Hand-over note, after visiting a small firm that equips police bomb squads and builds each machine to order.

They need a small tracked bomb disposal robot, driven from a distance, with an arm and claw. It goes up to a suspect object, looks at it, then lifts it away or places a tool beside it. They expect about 60 a year.

**Handling**
- Lift 8 kg with the arm stretched out, and 16 kg close in, some 0.4 m ahead of the arm's root.
- Pick up from the floor, reach 0.6 m beyond the front of the tracks, and get the claw tips 1.2 m above the floor.
- Grip objects up to 130 mm wide and pipes up to 60 mm, with 100 N.
- The arm must stay where it is if power fails.

**Getting there**
- At most 550 mm wide over everything, for bus gangways.
- At most 1.2 m long when folded for the van.
- At most 70 kg, since two people lift it in.
- 2 km/h on the flat, 160 mm kerbs and 30° ramps.
- Work in rain and stand in 70 mm of water.

**Control and safety**
- The operator must see the way ahead, the claw's work and all round.
- Their console works at 2.4 GHz with 50 ohm aerials. Their fleet is 24 V.
- Two firing lines for their own tools, dead until someone at the machine arms them.
- A stop on the machine must cut all motion, even if one switching element has stuck.

Squads repair these in their own garages, so parts that wear must come off with hand tools.

We are a machining and sheet metal shop. We have no special gear hobs, and one fitter builds each machine.

**Design reasoning**

## What the loads ask

I allow 8.5 kg for the arm: lower link 1.5, forearm 4.5, wrist and claw 2.5. The links are 332 and 503 mm, and the claw tip lies 300 mm past the wrist. The load's centre is about 255 mm past the wrist.

- **8 kg, arm laid back and straight:** 78.5 N × 1.09 m + 51 N m of own weight = 136 N m at the shoulder.
- **16 kg, 0.39 m ahead, lower link leaning back at 128°:** 157 N × 0.60 m + 18 N m = 112 N m at the elbow.
- **30° ramp, 61 kg robot with 8 kg:** 69 × 9.81 × 0.5 = 338 N at the belts.

## Layout choices

| Question | Chosen | Alternative | Why it loses |
|---|---|---|---|
| Kerbs | Wedge track, front axle 183 mm high | Level track on the same 80 mm wheels | Its front axle is 60 mm high, far below a 160 mm edge |
| Joint drive | Worm gear, motor along the arm | Linear actuator on a crank | Over the elbow's 170° the lever falls to 9% at each end; a 100 mm crank then needs 12.6 kN for 110 N m |
| Motor position | Inside the forearm | On the joint's axis | The elbow motor is 112 mm long and the link bars stand 76 mm apart |
| Aiming sideways | Turret, 90° each way | Turning on the tracks | Every correction would shift the whole robot beside the object |

The hull is 300 mm wide between two 76 mm tracks. The batteries sit at the rear, where they balance the arm.

## One worm set for four joints

Turret, shoulder, elbow and wrist share module 3, one start and 24 teeth at 46.5 mm centres. The lead angle is atan(9.42 / (π × 21)) = 8.1°. With friction of 0.1 the efficiency is about 0.57, and the gear can run backward. Each motor therefore has a spring brake, which must hold the arm when power fails.

| Axis | Needs | Rated | Motor's limit |
|---|---|---|---|
| Shoulder | 136 N m | 180 | 19 × 24 × 0.57 = 260 |
| Elbow | 112 N m | 110 | 12 × 24 × 0.57 = 164 |
| Wrist | 42 N m | 50 | 5.5 × 24 × 0.57 = 75 |
| Turret, arm across a 30° ramp | at most 136 × 0.5 = 68 N m | 50 | 75 |
| Each track | 169 N × 54.5 mm = 9.2 N m | 12.5 | 6 × 24 / 11 = 13 continuous, 25 at peak |

The hardened worm runs in needle bearings between two needle thrust bearings. At the shoulder's 250 N m peak the thrust is 250 / 0.036 = 6.9 kN, against a static rating of 30 kN for the smaller thrust bearing. Each cradle with worm, motor and wheel is meshed on the bench and goes in as a cartridge.

The turret turns on a crossed roller bearing. The arm's moment loads it with about 2 × 136 / 0.09 = 3.0 kN, against 29.5 kN static.

The lower link is two 12 mm bars in 7075. At a pocketed section each sees 68 N m × 19 mm / 43,900 mm⁴ = 29 MPa.

## Tracks whose belts a garage can change

A 150 W motor drives each front wheel by roller chain, 11 to 24 teeth. The 14 grooves of that wheel take teeth inside the rubber belt. An aramid band fixes the belt's length. At 650°/s it runs at 0.62 m/s, or 2.2 km/h.

The rear wheel slides in forked plates on a jack bolt, 10 mm back to tighten and 20 mm forward to let off. With the outer wheel discs and the rear guide ears off, the belt comes off sideways.

## A claw that stays parallel

An M8 screw moves a bronze nut, which swings two parallelograms. At 1,000 N on the nut each jaw presses with 500 × 28 / 112 = 125 N, and about 123 N when shut. The thread's lead angle of 3° is below its friction angle, so the grip holds without power. Padded vees seat pipes. The claw rolls without end, so the grip motor is fed by a slip ring.

## Pieces and processes

At 60 a year, plate, bar and sheet beat castings. Only the belt justifies a mould.

| Family | Material | Process and what it asks |
|---|---|---|
| Hull belly, sides | 5052, 3 mm | Laser, bend, weld; generous bends |
| Decks, track plates, housings, forearm | 6061 | Milling; round pocket corners, bearing seats open to one side |
| Link bars | 7075 | Milling |
| Wheels, standoffs | 6061 | Turning, then drilling |
| Hubs, shaft caps | 7075 | Turning |
| Worms | 16MnCr5 | Turned, thread milled, hardened, ground |
| Worm wheels | Phosphor bronze | Teeth milled on an indexer, as we have no worm hob |
| Grip nut | Phosphor bronze | Milling |
| Wheel discs, belt sliders | Acetal | Cut from sheet; milled |
| Belt guides, chain guards, cable clamps | PA12 | Powder printing; no tooling |
| Belts | Natural rubber on aramid | Moulding |

Motors, bearings, chain, sprockets, cameras, radio, connectors and switches are bought.

## Power, stop and firing

Two 12 V, 12 Ah lead-acid batteries stand in series. They gas on charge, so air enters by a vent in each hull side and leaves by one in the battery lid.

The stop button has two contacts. One opens a relay and the other a solid-state switch, in series, and either cuts every drive and sets the brakes. The firing lines lie behind both and behind a key switch. A relay shorts each pair until it is armed.

## Cables across moving joints

Two 8 mm cables leave the deck, loop behind the shoulder, climb the left bar and loop at the elbow. The space between the belts forces tight loops. These cables are wearing parts, with a plug at each end. Their tightest bend is still to be checked against the cable maker's limit; if it is too sharp, the loops must grow.

## Building and servicing it

1. Weld and paint the hull, then fit the tail.
2. Build each track on its inner plate and bolt it on.
3. Fit batteries and boards.
4. Build the turret under its deck and close the hull.
5. Fit shoulder, right link bar, forearm with claw, then left link bar.
6. Add frame, camera post and outside cables.

One fitter does all this; how he steadies tracks and arm while bolting them on is not yet planned, and needs to be.

Two knobs and two screws free the battery lid, which lifts off with frame and camera post once their cables are loose. Two more free the forearm's middle cover, over the arm's circuit board.

## Check against the brief

| Target | Verdict |
|---|---|
| 8 kg stretched out | Joint torques met on level ground; across a 30° ramp the turret exceeds its rating. Straight to the side on level ground, (56 − 8.5) kg × 9.81 × 0.239 m = 111 N m holds it against 88 N m. A hull 50 mm narrower has 98 N m against 92 N m, next to no margin. On slopes the controller limits loaded reach to the side; that limit, for tipping and for the turret's 50 N m, must be worked out before release. Forward stability to be tested |
| 16 kg close in | Met for short lifts: the elbow needs 112 N m, just over its rating and under its peak. How long its motor can give that without overheating is a question for the maker |
| Floor pick-up | Met, about 0.33 m ahead of the tracks with the claw pointing down |
| 0.6 m ahead | Met, 0.69 m |
| 1.2 m up | Met, 1.39 m with the arm upright |
| 130 mm objects, 60 mm pipes | Met, 150 and 70 mm |
| 100 N grip | 123 N at the least, before friction in the links; to be measured. 16 kg between upright jaws needs friction of 0.64, so roll the claw to carry it on one jaw |
| Arm holds without power | Not shown yet. There are brakes at the four worm joints and on the roll motor, but their holding torque isn't in the model. Without help from friction the shoulder's must hold 136 / 24 = 5.7 N m at the gearmotor's shaft, and the elbow's 112 / 24 = 4.7 N m; brakes must be specified to suit. Without the roll brake, an object lying on one jaw could roll off: 16 kg centred over the jaw's edge turns the claw with 157 N × 19 mm = 3.0 N m, or 2.5 N m at the motor, which is rated 7 N m. The brake costs a cover 20 mm longer behind the motor, and 13 cores in the claw cable, so its plugs have 17 poles |
| 550 mm wide | Met, 541 mm over the handles |
| 1.2 m folded | Met, 1.03 m with tail, claw turned up |
| 70 kg | Estimated at 56 to 61 kg; to be weighed |
| 2 km/h | Met, 2.2 km/h |
| 160 mm kerb, 30° ramp | Height and torque suffice; grip and tipping to be tested |
| Rain, 70 mm water | Lowest vent edge at 87 mm; sealing to be tested |
| Views | Met: two driving cameras, one on the claw, one on a pan and tilt post. The two aerials hide narrow strips of the post's view to the rear and side |
| 2.4 GHz, 24 V | Band, 50 ohm aerials and 24 V supply match. Whether the radio module understands their console is open: the buyer must name its protocol |
| Firing lines, stop | Two lines and two cut-offs provided; faults to be tested |
| Garage repair | Met for belts, ears, the two arm cables and the jaws with their pads, as clips hold the jaws' pins. Not shown for chains and wheel bearings: a way to remove each with hand tools has to be found, above all for the bearings, which are pressed onto the wheels and into the plates. **Missed** for the shoulder's own two cables, which are soldered inside its housing. Each must plug in at the housing instead; room for the plugs as the turret turns has to be worked out |

The shoulder stops 62° above forward. That gives up about 176 mm of forward reach, which the target doesn't need.

## Soldered cables

The model that follows still has the shoulder's two cables soldered in. That holds up its release, as it keeps a squad from changing a worn cable.

design.py (build123d, millimetres) builds the pieces and their assembly, and ends with product, the parts list, where each made piece names the folder of its shop programs. Its other words: bodies: what moves as one, the first standing still; joins: how the copies of a body hold; joints: a tree, each at 0 in the pose drawn; stops: copies that meet at the end of a range; loops: pins that close a linkage; couples: gears, screws, belts and cables; order: each copy with the way it comes from, and how far; show: about six seconds of the product at work; yearly: how many are made in a year; spec: the ratings, loads, sizes and flows of such a product; drives: what moves each axis; tools: tool points with their payload; harnesses: wires and cables with their ends, holds and runs, cut to length. Part 1 of 6:

FILE: design.py
"""Tracked bomb disposal robot with a five-axis turret arm, a parallel claw and a pan and tilt camera."""
import functools
import math
from collections import namedtuple
from contextlib import contextmanager

from build123d import *


# Threads: coarse pitch and clearance hole (ISO 273)
PITCH = {2: 0.4, 3: 0.5, 4: 0.7, 5: 0.8, 6: 1, 8: 1.25}
CLEAR = {2: 2.4, 3: 3.4, 4: 4.5, 5: 5.5, 6: 6.6, 8: 9}
LEAD_D = 3.2  # the jacketed leads of cameras and lamp
FINE = 1  # pitch of sockets, glands and antenna bases
TIGHT, EASY = 0.03, 0.05  # under and over size of the holes for a dowel
LEAD_IN = 0.5  # chamfer at the mouth of a seat
BOTH = (1, -1)


def polar(radius, angle, about=(0, 0)):
    return about[0] + radius * math.cos(math.radians(angle)), about[1] + radius * math.sin(math.radians(angle))


def ring(diameter, count, start=0, about=(0, 0)):
    return [polar(diameter / 2, start + k * 360 / count, about) for k in range(count)]


def paired(points):
    return [(x, s * y) for x, y in points for s in BOTH]


def seat_for(bearing):
    """The N7 bore for a bearing of (bore, outside, width); small ones have less play to spare."""
    return round(bearing[1] - (0.02 if bearing[1] > 25 else 0.01), 2)


LOWER_ANGLE, FORE_ANGLE, CLAW_ANGLE, PAN_ANGLE, TILT_ANGLE = 128, 46.7, 8, -14, 22
JAW_GAP, JAW_OPEN = 10, 150

# Hull; x runs forward from the rear axle
HULL_REAR, HULL_CHIN, HULL_FRONT, HULL_HALF, HULL_LOW, HULL_TOP = -26, 640, 715, 150, 44, 150
HULL_T, HULL_BEND, NOSE_ANGLE = 3, 4, 55
BELLY_LINE = [(HULL_REAR + HULL_T / 2, HULL_TOP), (HULL_REAR + HULL_T / 2, HULL_LOW + HULL_T / 2), (HULL_CHIN, HULL_LOW + HULL_T / 2),
              polar(126.5, NOSE_ANGLE, (HULL_CHIN, HULL_LOW + HULL_T / 2))]  # nose
BAR_W, BAR_H, BAR_THREAD = 15, 10, 7.2  # rails and crossbars; their threads are blind
RIB_FROM, RIB_TO, RIB_T, RIB_LOW, RIB_HIGH = -18, 7, 12, HULL_LOW + HULL_T, HULL_TOP - BAR_H  # ribs at the track bolts
RAIL_Y, RAIL_FROM, RAIL_TO = HULL_HALF - HULL_T - BAR_W / 2, HULL_REAR + HULL_T, 700
CROSS_HALF, CROSS_HOLE = RAIL_Y - BAR_W / 2, 80
DECK_SEAM = 370
TOP_BARS = [RAIL_FROM + BAR_W / 2, DECK_SEAM - BAR_W / 2, DECK_SEAM + BAR_W / 2, 602, RAIL_TO - BAR_W / 2]
FLOOR_BARS = [60, 272]
REAR_RAIL_SCREWS, FRONT_RAIL_SCREWS = [45, 130, 215, 300], [400, 490, 550, 670]
REAR_DECK_SCREWS = paired([(x, RAIL_Y) for x in REAR_RAIL_SCREWS] + [(TOP_BARS[1], CROSS_HOLE)])
FRONT_DECK_SCREWS = paired([(x, RAIL_Y) for x in FRONT_RAIL_SCREWS] + [(x, CROSS_HOLE) for x in TOP_BARS[2:]])
FOAM_T, GASKET_T, SPACER_D = 3, 2, 8  # foam as cut and as squeezed
REAR_DECK_T, FRONT_DECK_T = 5, 8
DECK_LOW = HULL_TOP + GASKET_T
DECK_TOP = DECK_LOW + REAR_DECK_T
ARM_SOCKETS, MAST_SOCKET, SHOULDER_SOCKET = [(230, 0), (230, 32)], (240, 96), (278, -50)
COAX_SOCKETS = paired([(196, 68)])
MAIN_SWITCH, STOP_BUTTON = (285, 98), (238, -96)
# Charging asks for 58 l/h of air through 1.6 cm2 (EN 62485-2): it enters low behind each track and leaves under the lid's roof, by 1.8 cm2 a vent
HULL_VENT, LID_VENT, VENT_THREAD, VENT_HOLE = (135, 100), (45, 16.5), (20, 1.5, 9), 20.5
MOTOR_SOCKET, CHARGE_SOCKET, ARMING_KEY = (272, -26), (306, -94), (274, -94)
COAX_CLIPS = paired([(x, 112) for x in (-17, 62, 114)])
PLATE_SHEET, RATING_PLATE, NUMBER_PLATE = 1, (76, 52, (72, 119)), (42, 50, (-98, 108))  # wide, high, place on the rear wall

# Inside the hull
TRAY_LOW, TRAY_T, TRAY_FROM, TRAY_HALF = HULL_LOW + HULL_T + BAR_H, 3, -7, 105
TRAY_TOP = TRAY_LOW + TRAY_T
TRAY_SCREWS = paired([(x, CROSS_HOLE) for x in FLOOR_BARS])
BATTERY, BATTERY_X = (151, 98, 95), 87.5  # 12 V 12 Ah block
BATTERY_TABS, BATTERY_STOPS = paired([(55, 22)]), paired([(BATTERY_X + s * 55, BATTERY[1] + 3.3) for s in BOTH])
ANGLE_T, ANGLE_L, ANGLE_FOOT, ANGLE_H, ANGLE_SCREWS = 2, 150, 18, 25, [(-11, y) for y in (-60, 0, 60)]
ANGLE_LINE = [(-ANGLE_FOOT, ANGLE_T / 2), (-ANGLE_T / 2, ANGLE_T / 2), (-ANGLE_T / 2, ANGLE_H)]
BATTERY_ANGLES = [Pos(BATTERY_X, 0) * Rot(0, 0, turn) * Pos(-BATTERY[0] / 2 - 0.3, 0) for turn in (0, 180)]
LID_RIBS, LID_RIB = paired([(75, 14), (75, 84)]), (100, 8)
LOOP_W, LOOP_T, LOOP_RISE = 25, 1, 20
BOARD_T, BOARD_POST = 1.6, 6
MAIN_BOARD, MAIN_BOARD_AT = (124, 124), (237, -42)
DRIVER_BOARD, DRIVER_BOARDS_AT = (76, 100), [(340, 53), (340, -53)]
MAIN_HOLES, DRIVER_HOLES = paired([(-47, 57), (57, 57)]), paired([(-33, 45), (8, 45)])
RADIO, RADIO_AT, RADIO_SCREWS = (64, 76, 22), (226, 65), [(-37, 0), (37, 0)]
RADIO_JACKS, RADIO_SOCKET = [(-20, 22), (-20, -6)], (-14, -29)
TIE_MOUNTS = paired([(440, 40), (565, 25)])
BREAKER_AT, BREAKER_SCREWS = (281, 48), paired([(0, 20)])

# Battery lid, antenna frame and tail
LID_FROM, LID_TO, LID_HALF, LID_H, LID_WALL, LID_BEVEL = -9, 182, 105, 34, 3, 1.5
LID_EARS, LID_THUMBS = paired([(TOP_BARS[0], CROSS_HOLE)]), paired([(173, 96)])
GASKET_HOLES = REAR_DECK_SCREWS + FRONT_DECK_SCREWS + LID_EARS
KNOB_SEAT, KNOB_SUNK, POST_LOCK_Z = 28, 5, 26.5
LID_FLANGE, LID_LUG, PLUNGER_AT = (-25, 5), (93, 25), (-19, 19)  # rear edge and height; inner face and height; axis, so high that the pull rings clear the deck
POSTS, POST_D, POST_L = paired([(5, 110), (96, 110)]), 12, 204
FRAME_T, ANTENNA_BAR_Z, ANTENNA_BAR_T = 8, 366, 10
POST_SEAT = 8
POST_SPAN, POST_MID = POSTS[2][0] - POSTS[0][0], (POSTS[2][0] + POSTS[0][0]) / 2
ANTENNA_AT, ANTENNA_L = (-38, 30), 477
TAIL_ROOT, TAIL_L, TAIL_ANGLE, TAIL_HALF, TAIL_ARM_T, TAIL_BAR_D = (-78, 68), 94, 185, 42, 10, 16
TAIL_BRACKET_HALF, TAIL_SCREWS = 18, [72, 125]
TAIL_PIN, TAIL_TONGUE = (6, 30), (10, 6)  # across, long
TAIL_BACK_SCREWS, TAIL_SIDE_SCREW, TAIL_CHANNEL = [(135.5, 0), (145, 0)], (-34, 108), -40
CHANNEL_FLOOR, CHANNEL_PIN, CHANNEL_PIN_AT = 94, (4, 30), (-45.5, 0)

# Running gear; y is the distance from the middle plane
AXLE_Z, WHEEL_PITCH = 60, 220
AXLES = [(k * WHEEL_PITCH, AXLE_Z) for k in range(4)]
DRIVE_AXLE = (772, 183)
TRACK_IN, TRACK_OUT, PLATE_T, PLATE_WEB = 163, 239, 8, 3
TRACK_MID, TRACK_W = (TRACK_IN + TRACK_OUT) / 2, TRACK_OUT - TRACK_IN
BETWEEN = TRACK_W - 2 * PLATE_T
WHEEL_R, DRIVE_R, DRIVE_TEETH = 40, 50, 14
ROAD_RIMS, IDLER_RIMS, WHEEL_CORE = (16, 28), (12, 19.5), (16, 44)  # rims from and to the middle; bore and outside
BELT_T, BELT_CORD, TOOTH_R, TOOTH_W, BELT_TEETH = 7, 4.5, 6, 22, 78  # cord line and inner teeth
PLY_T, PLY_GAP = 1, (20, 2)
CLEAT_H, CLEAT_FOOT, CLEAT_TIP = 13, 19, 11
TOP_SLOPE = math.degrees(math.atan2(DRIVE_AXLE[1] - AXLE_Z, DRIVE_AXLE[0]) + math.asin((DRIVE_R - WHEEL_R) / math.dist(AXLES[0], DRIVE_AXLE)))
EDGE_GAP = 5.5  # from the plates' upper edge to the belt
TOP_EDGE = polar(WHEEL_R - EDGE_GAP, 90 + TOP_SLOPE, AXLES[0])  # where that edge starts
PLATE_LOW = 42
NOSE_ARCH = (110, 14, 70)  # radius, depth, place along the ramp
DISC_T, DISC_GAP, DISC_HOLE, DISC_SCREWS = 6, 2, 13, [(-14.5, 0), (14.5, 0)]
DISC_SUNK, M6_WASHER = 3, (6.4, 12, 1.6)  # sunk so far, the inboard screws turn 3 clear of the hull
ROAD_DISC, DRIVE_DISC = (100, 72, 11), (122, 96, 14)  # diameter, hole circle, holes
WHEEL_TURNS = [22, 38, 82, -4]
WHEEL_BEARING, END_PLAY = (40, 52, 7), 0.3  # 6808
STANDOFFS, STANDOFF_D = [(80, 94), (333, 116), (584, 94)], 18
JACK, JACK_SCREWS, JACK_BACK, JACK_FACE, JACK_BOLT, LOCK_NUT_T = (100, 67), [(0, -11), (0, 11)], -6, 10, 70, 4
JACK_WINDOW = (122, 73)
CARRIER_BOSS, CARRIER_NOSE, CARRIER_CORNER, CARRIER_T, YOKE_X, YOKE_SCREWS = 46, 27, 14, 9, 56, [(0, -9), (0, 9)]
FORK_PLAY, SIDE_PLAY = 0.2, 0.3  # on each side of a carrier: in its plate's fork, and between the plates
YOKE_HALF = BETWEEN / 2 - SIDE_PLAY - CARRIER_T
LET_OFF = 20  # the idler's stroke to the front, which slackens the belt by 40; it takes up 10 to the rear
COVER_AT, COVER, COVER_T, COVER_SCREWS = (611, 148), (188, 56), 2, paired([(-79, 22.5), (0, 22.5), (79, 22.5)])
HANDLE_AT, HANDLE_SPAN, HANDLE_D, HANDLE_RISE, HANDLE_BEND = (391, 148), 102, 8, 26, 12
SPARE_HOLE = (387, 151)
GUIDE_ALONG, GUIDE_SCREWS = 702, paired([(0, (TRACK_W - PLATE_T) / 2)])
EAR_W, EAR_H, EAR_CORNER, EAR_T, EAR_GAP, HIGH_EAR_ALONG, LOW_EAR_X = 30, 34, 11, 5, 1, 55, 66
EAR_BOLT = (0, -5.5)  # from the plate's edge
SLIDER_ALONG, SLIDER_SCREWS = 544, [(-56, -7), (56, -7)]
CHAIN_PITCH, CHAIN_ROLLER, CHAIN_LINKS, CHAIN_TEETH = 9.525, 6.35, 52, (11, 24)  # ISO 06B-1
CHAIN_SPAN, CHAIN_ANGLE, CHAIN_Y, CHAIN_PLATE, SPROCKET_T = 162.9, 25, 180, 8.2, 5.3
ROLLER_ALONG, ROLLER_D, ROLLER_W, ECCENTRIC_D, ECCENTRIC_THROW, ECCENTRIC_TURN = 62, 38, 16, 30, 9, 142  # chain tensioner
SPROCKET_SCREWS = ring(53, 4, 45)
TRACK_MOTOR_AT = polar(-CHAIN_SPAN, CHAIN_ANGLE, DRIVE_AXLE)
FLANGE_T, FLANGE_SCREWS, MOTOR_BEARING, TRACK_SHAFT, TRACK_KEY = 4, ring(64, 3, 30), (12, 24, 6), 43, (4, 12)  # 6901
FLANGE_RING, FLANGE_GROOVE = (53, 2), (51.4, 58.4, 1.55)
FLANGE_POSTS = [polar(25, a) for a in (45, 135)]

# Gearmotors: diameter, length, centring boss, screw circle, screws, thread
TRACK_MOTOR = (50, 122, 28, 40, 4, 4)
SHOULDER_MOTOR = (42, 120, 22, 34, 4, 4)
ELBOW_MOTOR = (32, 112, 16, 26, 4, 3)
WRIST_MOTOR = (32, 90, 16, 26, 4, 3)
ROLL_MOTOR = (32, 100, 16, 26, 4, 3)
CAMERA_MOTOR = (22, 60, 12, 17, 2, 2)
GRIP_MOTOR = (22, 52, 12, 17, 2, 2)

# Worm set of turret, shoulder, elbow and wrist; x toward the motor, y toward the worm
# Lead angle 8.1 degrees, so each motor has a spring brake. By BS 721 the teeth bear 350 N m, and the flanks 300 N m for 1000 hours
WORM_MODULE, WORM_TEETH, WORM_PD, WORM_HALF, WORM_BACKLASH = 3, 24, 21, 13, 0.15
WORM_THREAD = 4.1  # on the pitch line; thinned, so that the bronze tooth is 5.2 thick
WORM_LEAD = math.pi * WORM_MODULE
WORM_Y = (WORM_MODULE * WORM_TEETH + WORM_PD) / 2
WHEEL_D, WHEEL_FACE, WHEEL_HUB, WHEEL_ROOM, HEX, HEX_PRESS = 77, 20, 20, 39, 19, 0.02
JOINT_BEARING = (30, 47, 9)  # 6906
FAR_NEEDLES, FAR_THRUST, FAR_SHOULDER = (12, 16, 10), (12, 26, 5.75), -20.25  # HK1210; AXK1226 between an LS and an AS washer
# The worm's end toward the motor: collar (diameter, inner face), bearings, and the keyed bore (DIN 6885: width, length, depth in the hub)
NearEnd = namedtuple("NearEnd", "collar shoulder thrust needles sleeve shim end bore key")
SMALL_END = NearEnd((23, 19.75), 22.75, (17, 30, 5.75), (17, 23, 12), 13, (22, 30, 0.5), 41, 10, (3, 16, 1.4))  # AXK1730, HK1712; 133 MPa on the key at 12 N m
LARGE_END = NearEnd((26, 20.25), 25.75, (20, 35, 5.75), (20, 26, 10), 11, (25, 35, 0.5), 44.5, 12, (4, 20, 1.8))  # AXK2035, HK2010; 107 MPa on the key at 19 N m
MOTOR_FACE, MOTOR_SHAFT = 48, 23
SEAT_FROM, SEAT_TO, SEAT_BOSS = WHEEL_HUB / 2, WHEEL_HUB / 2 + JOINT_BEARING[2], 53
CRADLE_STOP = FAR_SHOULDER - FAR_THRUST[2]
CRADLE_FROM = CRADLE_STOP - FAR_NEEDLES[2]
SMALL_CRADLE, LARGE_CRADLE = (34, 38), (44, 44)  # high, wide
CRADLE_SCREWS = [(x, WORM_Y + 12.5) for x in (-13, 0, 13)]
# On each side of a cradle a round spigot passes the worm's thrust to housing or cover. The one toward the motor is a flat-sided tenon,
# which holds the centre distance and floats lengthwise in its slot
CRADLE_SPIGOTS, SPIGOT_D, SPIGOT_H = [(s * 26, WORM_Y + 5) for s in BOTH], 16, 2
TENON_SLOT, TENON_PLAY, SEAT_WALL = (23, 14), (1, 0.08), 2  # along and across the worm
CRADLE_WINDOW = (-23.5, 27.5)  # its square ends leave no feather edge between the worm's bore and the wheel's room
COVER_DOWEL, HUB_DOWEL, DOWEL_SUNK = (4, 8), (8, 14), 6
HUB_NECK, HUB_FACE, HUB_D, HUB_PILOT, SEAL_AT = 26.5, 38, 55, (27, 3), 21.8
*HUB_SCREWS, HUB_DOWEL_AT = ring(38, 6, 240)
DRIVE_HUB_SCREWS = ring(42, 4, 45)
CAP_FACE, SHAFT_STUB = 21.5, 18
SEAL_BORE, HEX_PILOT, SHAFT_END, STUB_END = JOINT_BEARING[0] + 0.1, HEX - 0.5, HUB_FACE - 0.3, -SEAT_FROM - 5
WHEEL_MAGNET, SENSOR_R, SENSOR_H = (55, 62, 2), 32, 8

# Turret
TURRET_X, TURRET_PLATE_TOP = 514, 171
SLEW_BEARING, SLEW_INNER, SLEW_OUTER = (55, 120, 15), ring(65, 8, 22.5), ring(105, 8)
TURRET_SEAL = (75, 90, 8)
TURRET_STOP = [(TURRET_X - 69, 0)]  # a screw's head in the deck meets the plate's ears 4 degrees past each end of the range
TURRET_Z = DECK_LOW - HUB_FACE
CASE_TOP, CASE_SCREWS = HUB_FACE - SLEW_BEARING[2], [0, 4, 5, 7]
SLEW_PILOT, CASE_RIM, DECK_COLLAR = SLEW_BEARING[1] + 0.02, (130, 3), (128, 2)  # case and deck are centred on the outer ring; outside, height
FOOT_T, FOOT_HALF, FOOT_SCREWS = 6, 43, paired([(-38, 35), (38, 35)])
DRIVE_CAMERA_AT, DRIVE_CAMERA_Z, DRIVE_CAMERA_D = (40, 82), 235, 44
STAND_SCREWS = paired([(30, 5.5)])

# Shoulder housing and lower link; x and y in the side view, z toward the robot's right
SHOULDER_X, SHOULDER_Z = 578, 253
HOUSING_R, HOUSING_REAR, HOUSING_TOP, HOUSING_HALF, SIDE_COVER_T = 46, -172, -1, 26, 3
HOUSING_LOW = TURRET_PLATE_TOP + FOOT_T - SHOULDER_Z
HOUSING_SCREWS = [(-167.5, -5.5), (-167.5, -71.5), (-105, -4.5), (-105, -72.5), (41.5, -71.5), (42.3, -15), polar(42.3, 50), polar(42.3, 140)]
SIDE_GLAND, SIDE_SOCKET, REAR_GLANDS, HOUSING_CLAMP, CLAMP_SLANT = (-150, -17), (-130, -18), [(-15, 0), (-26, 15)], (-150, -46), 45
GLAND_OUT, GLAND_BEND, GLAND_BORE, GLAND_LEAN = 12, 8, 8.5, 60  # the rear glands are elbows that point down and to the left
SHOULDER_CABLE_D, MAST_CABLE_D = 6.4, 6.5
HOUSING_DOWELS = [(41, -45), (-45, -3)]
HOUSING_PLUGS = [(0, HOUSING_R - 1), (-148, HOUSING_TOP)]
LOWER_L, LOWER_W, LOWER_END, LOWER_T = 332, 38, 24, 12
LOWER_POCKETS = [(32, 100), (172, 232), (238, 300)]
BRACE_AT, BRACE_ANGLE, BRACE_SCREWS = (135, -1.5), 25, [(-17, 0), (17, 0)]
BAR_CLAMPS, ARM_CABLE_D, CLAMP_PITCH = [(165, 0), (235, 0)], 8, 18

# Forearm
FORE_L, FORE_HALF, FORE_R, FORE_NOSE = 503, 24, 47, 20
FORE_FLOOR, FORE_FACE = -SMALL_CRADLE[1] / 2, FORE_HALF - SIDE_COVER_T
FORE_SEAMS, SEAM_LAP = (144, 357), 7
EDGE_HIGH, EDGE_LOW = WORM_Y + FORE_HALF - 3.7, WORM_Y - FORE_HALF + 3.7
END_SCREWS = [(-14, EDGE_HIGH), (54, EDGE_HIGH), (54, EDGE_LOW), (-41.5, 24), polar(42.8, 210), polar(42.8, 270), polar(42.8, 330)]
ELBOW_SCREWS = END_SCREWS + [(137, EDGE_HIGH), (137, EDGE_LOW)]
MIDDLE_SCREWS = [(250, EDGE_HIGH), (250, EDGE_LOW)]
WRIST_SCREWS = [(FORE_L - x, y) for x, y in ELBOW_SCREWS]
ELBOW_DOWELS = [(41, 22), (-41.5, 14)]
WRIST_DOWELS = [(FORE_L - x, y) for x, y in ELBOW_DOWELS]
FORE_SOCKETS, FORE_TOP_SCREWS, NOSE_PLUG = [323, 360], [(262, 0), (298, 0)], (16, 6)
JUNCTION_FROM, JUNCTION_TO, JUNCTION_HALF, JUNCTION_H = 125, 186, 28, 32
JUNCTION_SCREWS = [(129, WORM_Y), (182, WORM_Y + 10), (182, WORM_Y - 10), (254, WORM_Y + 10)]
PLINTH_TO, PLINTH_HALF, PLINTH_H, JUNCTION_SOCKETS = 262, 19, 9, [WORM_Y + 13.5, WORM_Y - 13.5]
FORE_WINDOW = 166
TERMINALS_X, TERMINAL_SCREWS, PEG_X = 224, [(-30, 11), (30, -11)], 280
ARM_BOARD, ARM_BOARD_X, ARM_HOLES, ARM_LEDGE = (156, 31), 268, [(-73, 0), (73, 0)], 4

# Claw drive; z along the claw from the wrist axis, y up, x to the left
CLAW_DROP, BLOCK_HALF, BLOCK_LOW, BLOCK_TOP, BLOCK_BACK, BLOCK_FACE, BLOCK_FRONT = 5, 30, -28, 66, -26, 50, 60
BLOCK_SCREWS = [(s * 24.5, y) for s in BOTH for y in (-22.5, 60.5)]
SPUR_MODULE, SPUR_FACE, SPUR_BACKLASH, ROLL_TEETH, PAN_TEETH = 1, 8, 0.08, (44, 36), (27, 17)
ROLL_Y, ROLL_FACE, ROLL_GEAR_Z = SPUR_MODULE * sum(ROLL_TEETH) / 2, 29, 34
ROLL_BEARING, GRIP_BEARING, GRIP_THRUST, GRIP_COLLAR = (30, 42, 7), (12, 24, 6), (8, 16, 5), 2  # 6806, 6901, F8-16M
BLOCK_DOWELS, ROLL_KEY = [(s * 26, 32) for s in BOTH], (3, 13, 1.4)
MOTOR_COVER_END, BRAKE_ROOM, CLAW_SOCKET, CLAW_GLAND = -66, 20, (12, -45), (35, -76)
GRIP_FACE, SPINDLE_END, SPINDLE_FACE, SPINDLE_BORE, SLIP_RING_D = 40, -29.5, 67, 22.5, 12.5
SLIP_RING_FLATS, SLIP_RING_MOUNT = 10.5, 22
PALM_SCREWS, PALM_PLATE_SCREWS = paired([(-18, 7), (18, 7)]), paired([(74.5, 28)])
CLAW_CAMERA_AT, CLAW_CAMERA_TILT, CLAW_CAMERA = (BLOCK_HALF, 60, 36), 10, (40, 48, 52)
BRACKET_SCREWS, CLAW_CAMERA_SCREWS = [(-21, -40), (-10, -40)], [(7, 0), (19, 0)]

# Fingers; x along the claw, y to the left
INNER_PIVOT, PIVOT_STEP, LINK_L, LINK_W, LINK_T, LINK_Z = (100, 42), (4, 20), 112, 12, 3, 9
OUTER_PIVOT = (INNER_PIVOT[0] + PIVOT_STEP[0], INNER_PIVOT[1] + PIVOT_STEP[1])
CRANK_L, CRANK_ANGLE, PIN_D, PIN_GROUND, BUSH_D = 28, -93.5, 5, 4.95, 8
PALM_HALF, PALM_T, JAW_FACE, PAD_T, JAW_TIP, JAW_HALF, NUT_L = 12.2, 6, 8, 3, 92, 19, 16
VEE_HALF, VEE_SLOPE, VEE_PAD = 18, 25, 16  # seats a pipe of up to 70


def link_angle(gap):
    return math.degrees(math.asin((gap / 2 + JAW_FACE + PAD_T - INNER_PIVOT[1]) / LINK_L))


def crank_pin(gap):
    return polar(CRANK_L, link_angle(gap) + CRANK_ANGLE, INNER_PIVOT)


NUT_SHUT, NUT_AT, NUT_OPEN = [crank_pin(gap)[0] for gap in (0, JAW_GAP, JAW_OPEN)]
SQUEEZE = 0.8  # the nut's travel left when the pads meet
PALM_FRONT, SCREW_STOP = round(NUT_SHUT - NUT_L / 2 - SQUEEZE, 1), round(NUT_OPEN + NUT_L / 2 + 0.1, 1)
GRIP_BUFFER = (6.5, 16, 12.5)  # the open stop gives 2.3 mm, so the motor stalls over two turns at 1 N m and frees the nut with 0.7
SCREW_THREAD, SCREW_TIP = (76, SCREW_STOP - 0.5), SCREW_STOP + M6_WASHER[2] + GRIP_BUFFER[2]

# Camera post; z from the top of the pan bearing
PAN_AT = (131, 148, 404)
MAST_X, MAST_D, MAST_BORE, MAST_FROM, MAST_TO, MAST_END = -12, 50, 46, -143, -58, -160
MAST_SCREWS, PAN_LID_SCREWS = paired([(MAST_X, 17)]), [polar(23, a) for a in (0, 110, 250)]
PAN_LID_D, PAN_LID_H, PAN_FLOOR, PAN_GEAR_Z = 74, 21, -40, -37
PAN_MOTOR_X = -SPUR_MODULE * sum(PAN_TEETH) / 2
PAN_BEARING, TILT_BEARING = (15, 24, 5), (6, 12, 4)  # 6802, MR126
PAN_DOWELS, PAN_MAGNET, PAN_SENSOR, PAN_SENSOR_HOLE = [polar(24, s * 80) for s in BOTH], (10, 20, 2), (11.5, 0, -48), (1, -12)
TILT_PIN, TILT_PIN_R = (3, 8), 15
MAST_CLAMP_Z, MAST_CLAMP_H, MAST_CLAMP_SCREWS = 285, 60, [(s * 12, z) for s in BOTH for z in (14, 46)]
MAST_REACH = math.dist(POSTS[2], (PAN_AT[0] + MAST_X, PAN_AT[1]))
BARREL_Z, BARREL_R, CHEEK_Y, CHEEK_R, TRUNNION_L = 28, 22, 25.5, 25, 14.5
BELT_PITCH, PULLEY_TEETH, TILT_BELT_TEETH = 3, 24, 78  # GT3 3MGT
TILT_SPAN = (TILT_BELT_TEETH - PULLEY_TEETH) * BELT_PITCH / 2
BARREL_SCREWS, BELT_CHEEK_T, CHEEK_COVER_SCREWS = [polar(19, a) for a in (5, 175, 315)], 15, [(0, 34), (0, 47)]
CAP_SOCKET_ANGLE, CAP_SOCKET_Z = 120, 14.5
CASE_BACK, CASE_FRONT, CASE_HALF, CASE_LOW, CASE_HIGH = -36, 50, 25, -21, 24
CASE_FLOOR_SCREWS, ZOOM_SCREWS, LAMP_SCREWS = paired([(-32, 21), (44, 21)]), [(0, 0), (26, 0)], [(-4, 0), (12, 0)]
CASE_SOCKET, CASE_VENT, LAMP_GLAND = (9, -2), (-8, -9), (-8, 13)


# ---------------------------------------------------------------- features
CUT = Mode.SUBTRACT
FACING = {"+Z": (0, 0, 0), "-Z": (180, 0, 0), "+X": (0, 90, 0), "-X": (0, -90, 0), "+Y": (-90, 0, 0), "-Y": (90, 0, 0)}
CENTRE = [(0, 0)]


def spots(face, level, points=CENTRE, frame=Location()):
    """Places on a face, each with its z pointing out of it."""
    k = "XYZ".index(face[1])
    return [frame * Location((*p[:k], level, *p[k:]), FACING[face]) for p in points]


def level(z):
    return Plane.XY.offset(z)


def block(x0, x1, y0, y1, z0, z1, corner=0, mode=Mode.ADD, plane=Plane.XY):
    with BuildSketch(plane.offset(z0)) as outline:
        with Locations(((x0 + x1) / 2, (y0 + y1) / 2)):
            RectangleRounded(x1 - x0, y1 - y0, corner) if corner else Rectangle(x1 - x0, y1 - y0)
    extrude(outline.sketch, amount=z1 - z0, mode=mode)


def boss(diameter, z0, z1, points=CENTRE, mode=Mode.ADD):
    with Locations(*[(x, y, (z0 + z1) / 2) for x, y in points]):
        Cylinder(diameter / 2, abs(z1 - z0), mode=mode)


def turned(*profile):
    """Revolves a half section, given as (diameter, z), about z."""
    with BuildSketch(Plane.XZ) as section:
        Polygon(*[(d / 2, z) for d, z in profile], align=None)
    revolve(section.sketch, axis=Axis.Z)


def drill(places, diameter, depth):
    with Locations(*places):
        Cylinder(diameter / 2, depth, align=(Align.CENTER, Align.CENTER, Align.MAX), mode=CUT)


def tap(places, thread, depth):
    """A blind thread, with the tap drill's run-out below it."""
    drill(places, thread, depth)
    drill(places, thread - PITCH[thread], depth + 2 * PITCH[thread])


def dowel_seat(places, dowel):
    """A blind reamed hole, with the drill's run-out below it."""
    drill(places, dowel[0] - TIGHT, DOWEL_SUNK)
    drill(places, dowel[0] - 0.2, DOWEL_SUNK + 1.5)


def countersink(places, thread, depth):
    """A clearance hole for an ISO 10642 screw."""
    drill(places, CLEAR[thread], depth)
    with Locations(*places):
        Cone(0.12 * thread, 1.12 * thread, thread, align=(Align.CENTER, Align.CENTER, Align.MAX), mode=CUT)


def counterbore(places, thread, sunk, depth):
    """A clearance hole for an ISO 4762 screw."""
    drill(places, CLEAR[thread], depth)
    drill(places, {2: 4.2, 3: 6.2, 4: 7.6, 5: 9.2}[thread], sunk)


def lead_in(places, diameter, size=LEAD_IN, angle=45):
    """A chamfer at the mouth of a bore, at an angle to its axis."""
    with Locations(*places):
        Cone(diameter / 2, diameter / 2 + size, size / math.tan(math.radians(angle)), align=(Align.CENTER, Align.CENTER, Align.MAX), mode=CUT)


def folded(line, thickness, radius):
    """The section of a bent sheet about its middle line."""
    with BuildSketch() as section:
        with BuildLine():
            FilletPolyline(*line, radius=radius + thickness / 2)
        trace(line_width=thickness)
    return section.sketch


def tangents(circles):
    """Directions of the outer normals of a band laid anticlockwise round (centre, radius) circles."""
    return [math.degrees(math.atan2(b[1] - a[1], b[0] - a[0]) - math.acos((ra - rb) / math.dist(a, b)))
            for (a, ra), (b, rb) in zip(circles, circles[1:] + circles[:1])]


def band(circles):
    """The face inside such a band."""
    normals = tangents(circles)
    with BuildSketch() as inside:
        with BuildLine():
            for k, (centre, radius) in enumerate(circles):
                after, after_radius = circles[(k + 1) % len(circles)]
                CenterArc(centre, radius, normals[k - 1], (normals[k] - normals[k - 1]) % 360)
                Line(polar(radius, normals[k], centre), polar(after_radius, normals[k], after))
        make_face()
    return inside.sketch


def along_band(circles, count):
    """Evenly spaced places on such a band, x outward, from where it meets the first circle."""
    normals, legs, places = tangents(circles), [], []
    for k, (centre, radius) in enumerate(circles):
        after, after_radius = circles[(k + 1) % len(circles)]
        wrap = math.radians((normals[k] - normals[k - 1]) % 360) * radius
        legs.append((wrap, math.dist(polar(radius, normals[k], centre), polar(after_radius, normals[k], after))))
    for step in range(count):
        run, k = step * sum(map(sum, legs)) / count, 0
        while run > sum(legs[k]):
            run, k = run - sum(legs[k]), k + 1
        centre, radius = circles[k]
        angle = normals[k - 1] + math.degrees(min(run, legs[k][0]) / radius)
        places.append(Pos(*centre) * Rot(0, 0, angle) * Pos(radius, max(run - legs[k][0], 0)))
    return places


def involute(module, teeth, backlash):
    """A gear's outline, 20 degree pressure angle, with a tooth on +x."""
    pitch = module * teeth / 2
    base, root, tip = pitch * math.cos(math.radians(20)), pitch - 1.25 * module, pitch + module

    def unwound(radius):
        angle = math.acos(min(base / radius, 1))
        return math.tan(angle) - angle

    radii = [max(base, root) + (tip - max(base, root)) * share for share in (0, 0.15, 0.4, 0.7, 1)]
    flank = [(r, math.degrees((math.pi * module / 2 - backlash) / (2 * pitch) + unwound(pitch) - unwound(r))) for r in radii]
    with BuildSketch() as outline:
        with BuildLine():
            for k in range(teeth):
                middle = k * 360 / teeth
                for s in BOTH:
                    Spline(*[polar(r, middle + s * half) for r, half in flank])
                    if root < base:
                        Line(polar(root, middle + s * flank[0][1]), polar(base, middle + s * flank[0][1]))
                CenterArc((0, 0), tip, middle - flank[-1][1], 2 * flank[-1][1])
                CenterArc((0, 0), root, middle + flank[0][1], 360 / teeth - 2 * flank[0][1])
        make_face()
    return outline.sketch


def near(sketch, *points):
    """The corners of a sketch that lie nearest to the points."""
    return [sketch.vertices().sort_by_distance((*p, 0))[0] for p in points]


def moved(frame, points):
    return [tuple((frame * Pos(*p)).position)[:2] for p in points]


# ---------------------------------------------------------------- hull
def make_hull_belly():
    with BuildPart() as belly:
        with BuildSketch(Plane.XZ):
            add(folded(BELLY_LINE, HULL_T, HULL_BEND))
        extrude(amount=HULL_HALF - HULL_T, both=True)
        drill(spots("-X", HULL_REAR, [(0, z) for z in TAIL_SCREWS]), CLEAR[6], HULL_T)
    return belly.part


def make_hull_side():
    with BuildPart() as side:
        with BuildSketch() as outline:
            Polygon((HULL_REAR, HULL_TOP), (HULL_REAR, HULL_LOW), (HULL_CHIN + 1, HULL_LOW), (HULL_FRONT, HULL_TOP), align=None)
            fillet(outline.vertices().group_by(Axis.Y)[0], HULL_BEND + HULL_T)
        extrude(amount=HULL_T)
        boss(CLEAR[8], 0, HULL_T, STANDOFFS, CUT)
        boss(TRACK_MOTOR[0] + 1, 0, HULL_T, [TRACK_MOTOR_AT], CUT)
        boss(CLEAR[4], 0, HULL_T, moved(Pos(*TRACK_MOTOR_AT), FLANGE_SCREWS), CUT)
        boss(VENT_HOLE, 0, HULL_T, [HULL_VENT], CUT)
    return side.part


def make_hull_rail():
    with BuildPart() as rail:
        block(RAIL_FROM, RAIL_TO, -BAR_W / 2, BAR_W / 2, -BAR_H / 2, BAR_H / 2)
        tap(spots("+Z", BAR_H / 2, [(x, 0) for x in REAR_RAIL_SCREWS + FRONT_RAIL_SCREWS]), 4, BAR_THREAD)
    return rail.part


def make_crossbar():
    with BuildPart() as bar:
        Box(BAR_W, 2 * CROSS_HALF, BAR_H)
        tap(spots("+Z", BAR_H / 2, paired([(0, CROSS_HOLE)])), 4, BAR_THREAD)
    return bar.part


def hull_rib(height):
    with BuildPart() as rib:
        block(RIB_FROM, RIB_TO, RIB_LOW, RIB_HIGH, -RIB_T / 2, RIB_T / 2)
        boss(CLEAR[8], -RIB_T, RIB_T, [(0, height)], CUT)
    return rib.part


def make_end_rib():
    return hull_rib(STANDOFFS[0][1])


def make_middle_rib():
    return hull_rib(STANDOFFS[1][1])


def make_deck_gasket():
    with BuildPart() as gasket:
        block(HULL_REAR, HULL_FRONT, -HULL_HALF, HULL_HALF, 0, FOAM_T, 3)
        for rear, front in (TOP_BARS[0:2], TOP_BARS[2:4], TOP_BARS[3:5]):
            block(rear + BAR_W / 2, front - BAR_W / 2, -CROSS_HALF, CROSS_HALF, 0, FOAM_T, 3, CUT)
        boss(SPACER_D + 0.2, 0, FOAM_T, GASKET_HOLES, CUT)
    return gasket.part


def battery_hatch():
    block(LID_FROM + 4, 167, -100, 100, 0, REAR_DECK_T, 3, CUT)
    block(150, 178, -85, 85, 0, REAR_DECK_T, 3, CUT)  # way for the battery leads


def lid_rebate(less=0):
    """The lid stands on metal at its post seats, its flange and a land under each knob."""
    with BuildSketch() as rebate:
        with Locations(((LID_FROM + LID_TO) / 2, 0)):
            RectangleRounded(LID_TO - LID_FROM - less, 2 * LID_HALF - less, 5.5)
        with Locations(*[(x - 8, y) for x, y in LID_THUMBS]):
            SlotCenterToCenter(16, 9.6 + less, mode=CUT)
    return rebate.sketch


def make_lid_gasket():
    with BuildPart() as gasket:
        extrude(lid_rebate(0.4), amount=FOAM_T)
        battery_hatch()
    return gasket.part


def make_rear_deck():
    with BuildPart() as deck:
        block(HULL_REAR, DECK_SEAM - 0.2, -HULL_HALF, HULL_HALF, 0, REAR_DECK_T, 3)
        battery_hatch()
        extrude(level(REAR_DECK_T - GASKET_T) * lid_rebate(), amount=GASKET_T, mode=CUT)
        countersink(spots("+Z", REAR_DECK_T, REAR_DECK_SCREWS), 4, REAR_DECK_T)
        boss(CLEAR[4], 0, REAR_DECK_T, LID_EARS, CUT)
        boss(4, 0, REAR_DECK_T, COAX_CLIPS, CUT)
        boss(5, 0, REAR_DECK_T, LID_THUMBS, CUT)
        boss(8, 0, REAR_DECK_T, COAX_SOCKETS, CUT)
        boss(12, 0, REAR_DECK_T, [MAST_SOCKET, SHOULDER_SOCKET, MOTOR_SOCKET, CHARGE_SOCKET], CUT)
        boss(16, 0, REAR_DECK_T, ARM_SOCKETS + [MAIN_SWITCH, STOP_BUTTON, ARMING_KEY], CUT)
    return deck.part


def make_front_deck():
    axis = (TURRET_X, 0)
    with BuildPart() as deck:
        block(DECK_SEAM + 0.2, HULL_FRONT, -HULL_HALF, HULL_HALF, 0, FRONT_DECK_T, 3)
        block(TOP_BARS[3] + 10, TOP_BARS[4] - 10, -102, 102, 0, 5, 10, CUT)  # lightening pocket
        boss(DECK_COLLAR[0], -DECK_COLLAR[1], 0, [axis])
        boss(SLEW_PILOT, -DECK_COLLAR[1], 0, [axis], CUT)
        boss(TURRET_SEAL[1], 0, FRONT_DECK_T, [axis], CUT)
        lead_in(spots("+Z", FRONT_DECK_T, [axis]), TURRET_SEAL[1], angle=30)
        boss(5, 0, FRONT_DECK_T, moved(Pos(*axis), SLEW_OUTER), CUT)
        boss(6, 0, FRONT_DECK_T, TURRET_STOP, CUT)
        countersink(spots("+Z", FRONT_DECK_T, FRONT_DECK_SCREWS), 4, FRONT_DECK_T)
    return deck.part


def board_posts():
    return moved(Pos(*MAIN_BOARD_AT), MAIN_HOLES) + [p for at in DRIVER_BOARDS_AT for p in moved(Pos(*at), DRIVER_HOLES)]


def make_tray():
    with BuildPart() as tray:
        block(TRAY_FROM, TOP_BARS[1] - 9, -TRAY_HALF, TRAY_HALF, 0, TRAY_T, 5)
        for y0, y1 in ((-85, -15), (15, 85)):
            block(80, 145, y0, y1, 0, TRAY_T, 10, CUT)
        countersink(spots("+Z", TRAY_T, TRAY_SCREWS), 4, TRAY_T)
        boss(3, 0, TRAY_T, board_posts() + moved(Pos(*RADIO_AT), RADIO_SCREWS) + moved(Pos(*BREAKER_AT), BREAKER_SCREWS), CUT)
        boss(3, 0, TRAY_T, BATTERY_STOPS, CUT)
        boss(4, 0, TRAY_T, [p for place in BATTERY_ANGLES for p in moved(place, ANGLE_SCREWS)], CUT)
    return tray.part


def make_battery_angle():
    with BuildPart() as angle:
        with BuildSketch(Plane.XZ):
            add(folded(ANGLE_LINE, ANGLE_T, ANGLE_T))
        extrude(amount=ANGLE_L / 2, both=True)
        boss(CLEAR[4], 0, ANGLE_T, ANGLE_SCREWS, CUT)
    return angle.part


def make_battery_pad():
    with BuildPart() as pad:
        with BuildSketch():
            SlotOverall(*LID_RIB)
        extrude(amount=FOAM_T)
    return pad.part


def wall_plate(wide, high):
    with BuildPart() as plate:
        block(-high / 2, high / 2, -wide / 2, wide / 2, 0, PLATE_SHEET, 2)
    return plate.part


def make_rating_plate():
    return wall_plate(*RATING_PLATE[:2])


def make_number_plate():
    return wall_plate(*NUMBER_PLATE[:2])


POST_LOCKS = [spots(face, s * (POSTS[0][1] + POST_SEAT), [(x, POST_LOCK_Z) for x, _ in POSTS[::2]]) for face, s in (("+Y", 1), ("-Y", -1))]
PLUNGERS = [spots(face, s * LID_HALF, [PLUNGER_AT])[0] for face, s in (("+Y", 1), ("-Y", -1))]


def make_battery_lid():
    (rear, flange), (lug_from, lug_high), (knob_x, knob_y) = LID_FLANGE, LID_LUG, LID_THUMBS[0]
    corner = (knob_x - KNOB_SEAT / 2 - 2, knob_y - KNOB_SEAT / 2 - 2)
    half = [(LID_TO - LID_WALL, corner[1]), corner, (corner[0], LID_HALF - LID_WALL), (LID_FROM + LID_WALL, LID_HALF - LID_WALL)]
    with BuildPart() as lid:
        with BuildSketch() as outline:
            with Locations(((LID_FROM + LID_TO) / 2, 0)):
                RectangleRounded(LID_TO - LID_FROM, 2 * LID_HALF, 2)
            with Locations(*POSTS[2:]):  # seats of the frame's posts
                Circle(POST_SEAT)
            with Locations(*[(x - 3, y - math.copysign(4, y)) for x, y in POSTS[:2]]):
                RectangleRounded(22, 24, 7)
            fillet([v for v in outline.vertices() if abs(abs(v.Y) - LID_HALF) < 0.01 and 0 < v.X < 120], 5.5)
        extrude(amount=LID_H)
        with BuildSketch(level(LID_H - KNOB_SUNK)):  # the knobs stand in the front corners
            with Locations(*paired([(knob_x + KNOB_SEAT / 2, knob_y + KNOB_SEAT / 2)])):
                RectangleRounded(2 * KNOB_SEAT, 2 * KNOB_SEAT, KNOB_SEAT / 2)
        extrude(amount=KNOB_SUNK, mode=CUT)
        chamfer(lid.edges().group_by(Axis.Z)[-1], LID_BEVEL)
        block(rear, LID_FROM + 1, -LID_HALF, LID_HALF, 0, flange)  # screw flange, with a lug at each end
        for y0, y1 in ((lug_from, LID_HALF), (-LID_HALF, -lug_from)):
            block(rear, LID_FROM + 1, y0, y1, 0, lug_high)
        fillet([e for e in lid.edges().filter_by(Axis.Z) if abs(e.center().X - LID_FROM) < 0.01 and round(abs(e.center().Y)) in (lug_from, LID_HALF)], 5.5)
        with BuildSketch() as room:
            Polygon(*[(x, -y) for x, y in half[::-1]], *half, align=None)
            fillet(room.vertices(), 6)
        extrude(amount=LID_H - LID_WALL, mode=CUT)
        with BuildSketch():  # two ribs hold each battery down
            with Locations(*LID_RIBS):
                SlotOverall(*LID_RIB)
        extrude(amount=LID_H - LID_WALL)
        boss(CLEAR[4], 0, 5, LID_EARS, CUT)
        boss(CLEAR[5], 0, LID_H, LID_THUMBS, CUT)
        counterbore(spots("-Z", 0, POSTS), 5, LID_H - 10, LID_H)
        drill(sum(POST_LOCKS, []), 4, POST_SEAT)
        drill(PLUNGERS, 8, LID_HALF - lug_from)
        drill(spots("+X", LID_TO, [LID_VENT]), VENT_HOLE, LID_WALL)
    return lid.part


def rod(diameter, length, thread, depth):
    """A round bar with a tapped hole in each end."""
    with BuildPart() as bar:
        boss(diameter, 0, length)
        chamfer(bar.edges().filter_by(GeomType.CIRCLE), 0.5)
        tap(spots("+Z", length) + spots("-Z", 0), thread, depth)
    return bar.part


def sleeve(diameter, bore, length):
    with BuildPart() as tube:
        boss(diameter, 0, length)
        chamfer(tube.edges().filter_by(GeomType.CIRCLE), 0.5)
        boss(bore, 0, length, mode=CUT)
    return tube.part


def make_frame_post():
    return rod(POST_D, POST_L, 5, 14)


def make_frame_top():
    half = POSTS[0][1] + 7
    with BuildPart() as top:
        block(POSTS[0][0] - 7, POSTS[2][0] + 7, -half, half, 0, FRAME_T, 7)
        for y0, y1 in ((13 - half, -40), (40, half - 13)):
            block(POSTS[0][0] + 5, POSTS[2][0] - 5, y0, y1, 0, FRAME_T, 5, CUT)
        countersink(spots("+Z", FRAME_T, POSTS), 5, FRAME_T)
    return top.part


def make_antenna_bar():
    with BuildPart() as bar:
        with BuildSketch() as outline:
            with Locations((0, 6.5)):
                RectangleRounded(POST_SPAN + 36, 11, 2)
            with Locations(ANTENNA_AT):
                Circle(12)
                Rectangle(24, 20, align=(Align.CENTER, Align.MAX))
            fillet(near(outline, (ANTENNA_AT[0] - 12, 12), (ANTENNA_AT[0] + 12, 12)), 4)
            with Locations((-POST_SPAN / 2, 0), (POST_SPAN / 2, 0)):
                Circle(POST_D / 2, mode=CUT)
        extrude(amount=ANTENNA_BAR_T / 2, both=True)
        drill(spots("+Z", ANTENNA_BAR_T / 2, [ANTENNA_AT]), 12, ANTENNA_BAR_T)
        drill(spots("+Y", 12), 5, 11)
    return bar.part


def make_antenna_clamp():
    with BuildPart() as clamp:
        block(-POST_SPAN / 2 - 18, POST_SPAN / 2 + 18, -12, -1, -ANTENNA_BAR_T / 2, ANTENNA_BAR_T / 2, 2)
        boss(POST_D, -ANTENNA_BAR_T, ANTENNA_BAR_T, [(s * POST_SPAN / 2, 0) for s in BOTH], CUT)
        drill(spots("-Y", -12), CLEAR[5], 11)
    return clamp.part


def make_tail_bracket():
    x, z = TAIL_ROOT
    with BuildPart() as bracket:
        with BuildSketch() as outline:
            Polygon((HULL_REAR, z - 15), (HULL_REAR, HULL_TOP), (-50, HULL_TOP), (-50, z + 15), (x - 15, z + 15), (x - 15, z - 15), align=None)
            fillet(near(outline, (-50, z + 15), (x - 15, z + 15), (x - 15, z - 15)), 9)
        extrude(amount=TAIL_BRACKET_HALF, both=True)
        block(CHANNEL_FLOOR, HULL_TOP + 10, -11, 11, -50, TAIL_CHANNEL, 6, CUT, Plane.YZ)  # channel
        boss(TAIL_BAR_D + 0.1, -TAIL_BRACKET_HALF, TAIL_BRACKET_HALF, [TAIL_ROOT], CUT)
        tap(spots("+X", HULL_REAR, [(TAIL_SCREWS[0], 0)]), 6, 15)
        drill(spots("+X", HULL_REAR, [(TAIL_SCREWS[1], 0)]), 6, 15)
        drill(spots("+Y", z + TAIL_PIN[1] / 2, [(x, 0)]), TAIL_PIN[0] - TIGHT, TAIL_PIN[1])
        tap(spots("-X", TAIL_CHANNEL, TAIL_BACK_SCREWS), 4, 9)
        dowel_seat(spots("+Y", CHANNEL_FLOOR, [CHANNEL_PIN_AT]), CHANNEL_PIN)
        tap(spots("+Z", TAIL_BRACKET_HALF, [TAIL_SIDE_SCREW]) + spots("-Z", -TAIL_BRACKET_HALF, [TAIL_SIDE_SCREW]), 4, 9)
    return bracket.part

def make_tail_arm():
    with BuildPart() as arm:
        with BuildSketch() as outline:
            with Locations((TAIL_L / 2, 0)):
                Rectangle(TAIL_L, 18)
            with Locations((0, 0), (TAIL_L, 0)):
                Circle(14)
            fillet([v for v in outline.vertices() if abs(abs(v.Y) - 9) < 0.01], 6)
        extrude(amount=TAIL_ARM_T)
        boss(CLEAR[6], 0, TAIL_ARM_T, [(0, 0), (TAIL_L, 0)], CUT)
        block(-9, 9, -TAIL_TONGUE[0] / 2, TAIL_TONGUE[0] / 2, 0, TAIL_TONGUE[1] + 0.2, 2.2, CUT)  # takes the shaft's tongue
    return arm.part


def make_tail_bar():
    return rod(TAIL_BAR_D, 2 * TAIL_HALF, 6, 12)


TAIL_PIN_HOLE = spots("+Y", TAIL_BAR_D / 2, frame=Rot(0, 0, -TAIL_ANGLE))


def tail_shaft_blank():
    half = TAIL_HALF + TAIL_TONGUE[1]
    with BuildPart() as shaft:
        with Locations((0, 0, -half)):
            add(rod(TAIL_BAR_D, 2 * half, 6, 18))
    return shaft.part


def make_tail_shaft():
    """Pinned through the bracket; a tongue at each end keys an arm."""
    across, length = TAIL_TONGUE
    with BuildPart() as shaft:
        add(tail_shaft_blank())
        with Locations(*[(0, s * (across - EASY / 2), t * (TAIL_HALF + length)) for s in BOTH for t in BOTH]):
            Box(TAIL_BAR_D, across, 2 * length, mode=CUT)
        drill(TAIL_PIN_HOLE, TAIL_PIN[0] + EASY, TAIL_BAR_D)
    return shaft.part


def make_tail_sleeve():
    return sleeve(26, TAIL_BAR_D + 0.1, TAIL_HALF - TAIL_BRACKET_HALF)


# ---------------------------------------------------------------- running gear
EDGE = Pos(*TOP_EDGE) * Rot(0, 0, TOP_SLOPE)  # x along the plates' upper edge
EARS = [EDGE * Pos(HIGH_EAR_ALONG, 0), Pos(LOW_EAR_X, PLATE_LOW) * Rot(0, 0, 180)]
CHAIN = Pos(*TRACK_MOTOR_AT) * Rot(0, 0, CHAIN_ANGLE)
CHAIN_RADII = [CHAIN_PITCH / 2 / math.sin(math.pi / n) for n in CHAIN_TEETH]
CHAIN_TOP = 90 + math.degrees(math.asin((CHAIN_RADII[1] - CHAIN_RADII[0]) / CHAIN_SPAN))  # where the upper run leaves the sprockets
CHAIN_FREE = CHAIN_SPAN * math.sin(math.radians(CHAIN_TOP))
LOWER_RUN, CHAIN_WRAP = CHAIN_FREE / CHAIN_PITCH, CHAIN_TEETH[1] * CHAIN_TOP / 180  # in pitches
UPPER_RUN = CHAIN_LINKS - LOWER_RUN - CHAIN_WRAP - CHAIN_TEETH[0] * (1 - CHAIN_TOP / 180)
# The roller lifts the slack out of the upper run: 5.6 with a new chain, and up to 20 for one that has worn 1% longer
CHAIN_LIFT = math.sqrt(2 * (UPPER_RUN - LOWER_RUN) * CHAIN_PITCH * ROLLER_ALONG * (1 - ROLLER_ALONG / CHAIN_FREE))
CHAIN_RUN = Pos(*polar(CHAIN_RADII[0], CHAIN_TOP)) * Rot(0, 0, CHAIN_TOP - 90)
ECCENTRIC = CHAIN * CHAIN_RUN * Pos(ROLLER_ALONG, CHAIN_LIFT - (ROLLER_D + CHAIN_PLATE) / 2 - 0.3) * Rot(0, 0, ECCENTRIC_TURN)
ECCENTRIC_SCREW = [(ECCENTRIC_THROW, 0)]


@functools.cache
def track_plate(outer):
    """A wedge plate; bearing seats and pockets open toward +z, the inside of the track."""
    nose = [(AXLES[3], 36), (DRIVE_AXLE, 44.5)]
    fork, slot = ((LET_OFF, AXLE_Z), WHEEL_R - EDGE_GAP + LET_OFF * math.sin(math.radians(TOP_SLOPE))), CARRIER_BOSS / 2 + FORK_PLAY
    slope, (arch, deep, along) = tangents(nose)[0], NOSE_ARCH
    slider = moved(EDGE * Pos(SLIDER_ALONG, 0), SLIDER_SCREWS)
    handle = [(HANDLE_AT[0] + s * HANDLE_SPAN / 2, HANDLE_AT[1]) for s in BOTH]
    with BuildPart() as plate:
        with BuildSketch() as outline:
            Polygon(polar(fork[1], 90 + TOP_SLOPE, fork[0]), (LET_OFF, PLATE_LOW), (AXLES[3][0], PLATE_LOW), polar(36, slope, AXLES[3]),
                    polar(44.5, slope, DRIVE_AXLE), polar(44.5, 90 + TOP_SLOPE, DRIVE_AXLE), align=None)
            with Locations(*[(k * WHEEL_PITCH, PLATE_LOW + 4 - 400) for k in (1.5, 2.5)]):  # arches between the wheels
                Circle(400, mode=CUT)
            with Locations(Pos(*AXLES[3]) * Rot(0, 0, slope) * Pos(36 + arch - deep, along)):
                Circle(arch, mode=CUT)
            for centre, radius in [fork, (AXLES[1], 36), (AXLES[2], 36), *nose]:
                with Locations(centre):
                    Circle(radius)
            with Locations((CARRIER_NOSE + LET_OFF + FORK_PLAY, AXLE_Z)):  # the idler's carrier slides in a fork that ends inside the let-off wheel
                RectangleRounded(100, 2 * slot, CARRIER_CORNER, align=(Align.MAX, Align.CENTER), mode=CUT)
            fillet(outline.vertices().group_by(Axis.X)[0], 1.5)
            fillet(near(outline, (LET_OFF + 33, PLATE_LOW), *[(x + s * 31, PLATE_LOW) for x, _ in AXLES[1:3] for s in BOTH], (AXLES[3][0] - 31, PLATE_LOW)), 9)
        extrude(amount=PLATE_T)
        with BuildSketch(level(PLATE_WEB)) as pockets:
            Polygon((142, 50), (186, 50), (186, 94), (254, 94), (254, 54), (317, 54), (317, 141), (142, 111), align=None)
            Polygon((325, 54), (406, 54), (406, 94), (474, 94), (474, 54), (508, 54), (508, 166), (456, 157), (456, 134), (350, 134), (350, 100), (325, 100), align=None)
            Polygon((516, 54), (622, 54), (622, 78), (568, 78), (568, 116 if outer else 172), (516, 116 if outer else 164), align=None)
            if not outer:
                Polygon((662, 96), (708, 92), (756, 138), (736, 160), (736, 198), (698, 192), (698, 118), (662, 118), align=None)
            fillet(pockets.vertices(), 9)
        extrude(amount=PLATE_T, mode=CUT)
        boss(WHEEL_BEARING[1] - 4, 0, PLATE_T, AXLES[1:] + [DRIVE_AXLE], CUT)
        boss(seat_for(WHEEL_BEARING), PLATE_T - WHEEL_BEARING[2], PLATE_T, AXLES[1:] + [DRIVE_AXLE], CUT)
        lead_in(spots("+Z", PLATE_T, AXLES[1:] + [DRIVE_AXLE]), seat_for(WHEEL_BEARING))
        countersink(spots("-Z", 0, moved(Pos(*JACK), JACK_SCREWS) + slider), 4, PLATE_T)
        countersink(spots("-Z", 0, [JACK]), 5, PLATE_T)
        tap(spots("+Y", 0, [(GUIDE_ALONG, PLATE_T / 2)], EDGE), 4, 8.5)
        boss(5, 0, PLATE_T, [p for ear in EARS for p in moved(ear, [EAR_BOLT])], CUT)
        if outer:
            countersink(spots("-Z", 0, STANDOFFS), 8, PLATE_T)
            block(JACK_WINDOW[0] - 12, JACK_WINDOW[0] + 12, JACK_WINDOW[1] - 21, JACK_WINDOW[1] + 21, 0, PLATE_T, 6, CUT)
            block(COVER_AT[0] - 80, COVER_AT[0] + 80, COVER_AT[1] - 17, COVER_AT[1] + 17, 0, PLATE_T, 12, CUT)  # reaches the chain
            boss(3, 0, PLATE_T, moved(Pos(*COVER_AT), COVER_SCREWS), CUT)
            boss(CLEAR[4], 0, PLATE_T, handle, CUT)
            boss(4, 0, PLATE_T, [SPARE_HOLE], CUT)
        else:
            boss(CLEAR[8], 0, PLATE_T, STANDOFFS, CUT)
            boss(MOTOR_BEARING[1] - 4, 0, PLATE_T, [TRACK_MOTOR_AT], CUT)
            boss(seat_for(MOTOR_BEARING), PLATE_T - MOTOR_BEARING[2], PLATE_T, [TRACK_MOTOR_AT], CUT)
            lead_in(spots("+Z", PLATE_T, [TRACK_MOTOR_AT]), seat_for(MOTOR_BEARING))
            countersink(spots("+Z", PLATE_T, moved(Pos(*TRACK_MOTOR_AT), FLANGE_POSTS)), 4, PLATE_T)
            boss(6, 0, PLATE_T, moved(ECCENTRIC, ECCENTRIC_SCREW), CUT)
    return plate.part


def other_hand(piece):
    with BuildPart() as twin:
        mirror(piece, about=Plane.XY)
    return twin.part


def make_right_inner_plate():
    return track_plate(False)


def make_left_inner_plate():
    return other_hand(track_plate(False))


def make_left_side_plate():
    return track_plate(True)


def make_right_side_plate():
    return other_hand(track_plate(True))


def make_standoff():
    return rod(STANDOFF_D, BETWEEN, 8, 18)


def make_hull_spacer():
    return sleeve(STANDOFF_D, CLEAR[8], TRACK_IN - HULL_HALF)


def journal(s, between=BETWEEN):
    """Half section of a wheel's end, from its face to the shoulder behind the bearing."""
    end, shoulder, d = TRACK_W / 2 + DISC_GAP, (between - END_PLAY) / 2, WHEEL_BEARING[0]
    return [(0, s * end), (d - 1, s * end), (d, s * (end - 0.5)), (d, s * shoulder), (d + 4, s * shoulder)]


def disc_seats():
    end = TRACK_W / 2 + DISC_GAP
    return spots("+Z", end, DISC_SCREWS) + spots("-Z", -end, DISC_SCREWS)


ROAD_WHEEL, IDLER_WHEEL = (ROAD_RIMS, BETWEEN), (IDLER_RIMS, 2 * YOKE_HALF)


def twin_wheel_blank(rims, between):
    ends = [[*journal(s, between), (WHEEL_CORE[1], s * rims[1]), (2 * WHEEL_R - 2, s * rims[1]), (2 * WHEEL_R, s * (rims[1] - 1))] for s in BOTH]
    with BuildPart() as wheel:
        turned(*ends[1], *ends[0][::-1])
        boss(WHEEL_CORE[0], -TRACK_W, TRACK_W, mode=CUT)
    return wheel.part


def twin_wheel(rims, between):
    """Its two rims run on the belt's smooth lanes, and the teeth pass between them."""
    with BuildPart() as wheel:
        add(twin_wheel_blank(rims, between))
        with BuildSketch():
            Circle(WHEEL_R)
            Circle(WHEEL_CORE[1] / 2, mode=CUT)
        extrude(amount=rims[0], both=True, mode=CUT)
        boss(11, -rims[1], rims[1], ring(60, 12), CUT)  # lightening holes
        tap(disc_seats(), 6, 16)
    return wheel.part


def make_road_wheel():
    return twin_wheel(*ROAD_WHEEL)


def make_idler_wheel():
    return twin_wheel(*IDLER_WHEEL)


SPROCKET_SEAT = CHAIN_Y + SPROCKET_T / 2 - TRACK_MID
DRUM = (-12, 24)


def drive_wheel_blank():
    with BuildPart() as wheel:
        turned(*journal(-1), (44, SPROCKET_SEAT), (62, SPROCKET_SEAT), (62, DRUM[0]), (2 * DRIVE_R, DRUM[0]), (2 * DRIVE_R, DRUM[1]), (44, DRUM[1]), *journal(1)[::-1])
    return wheel.part
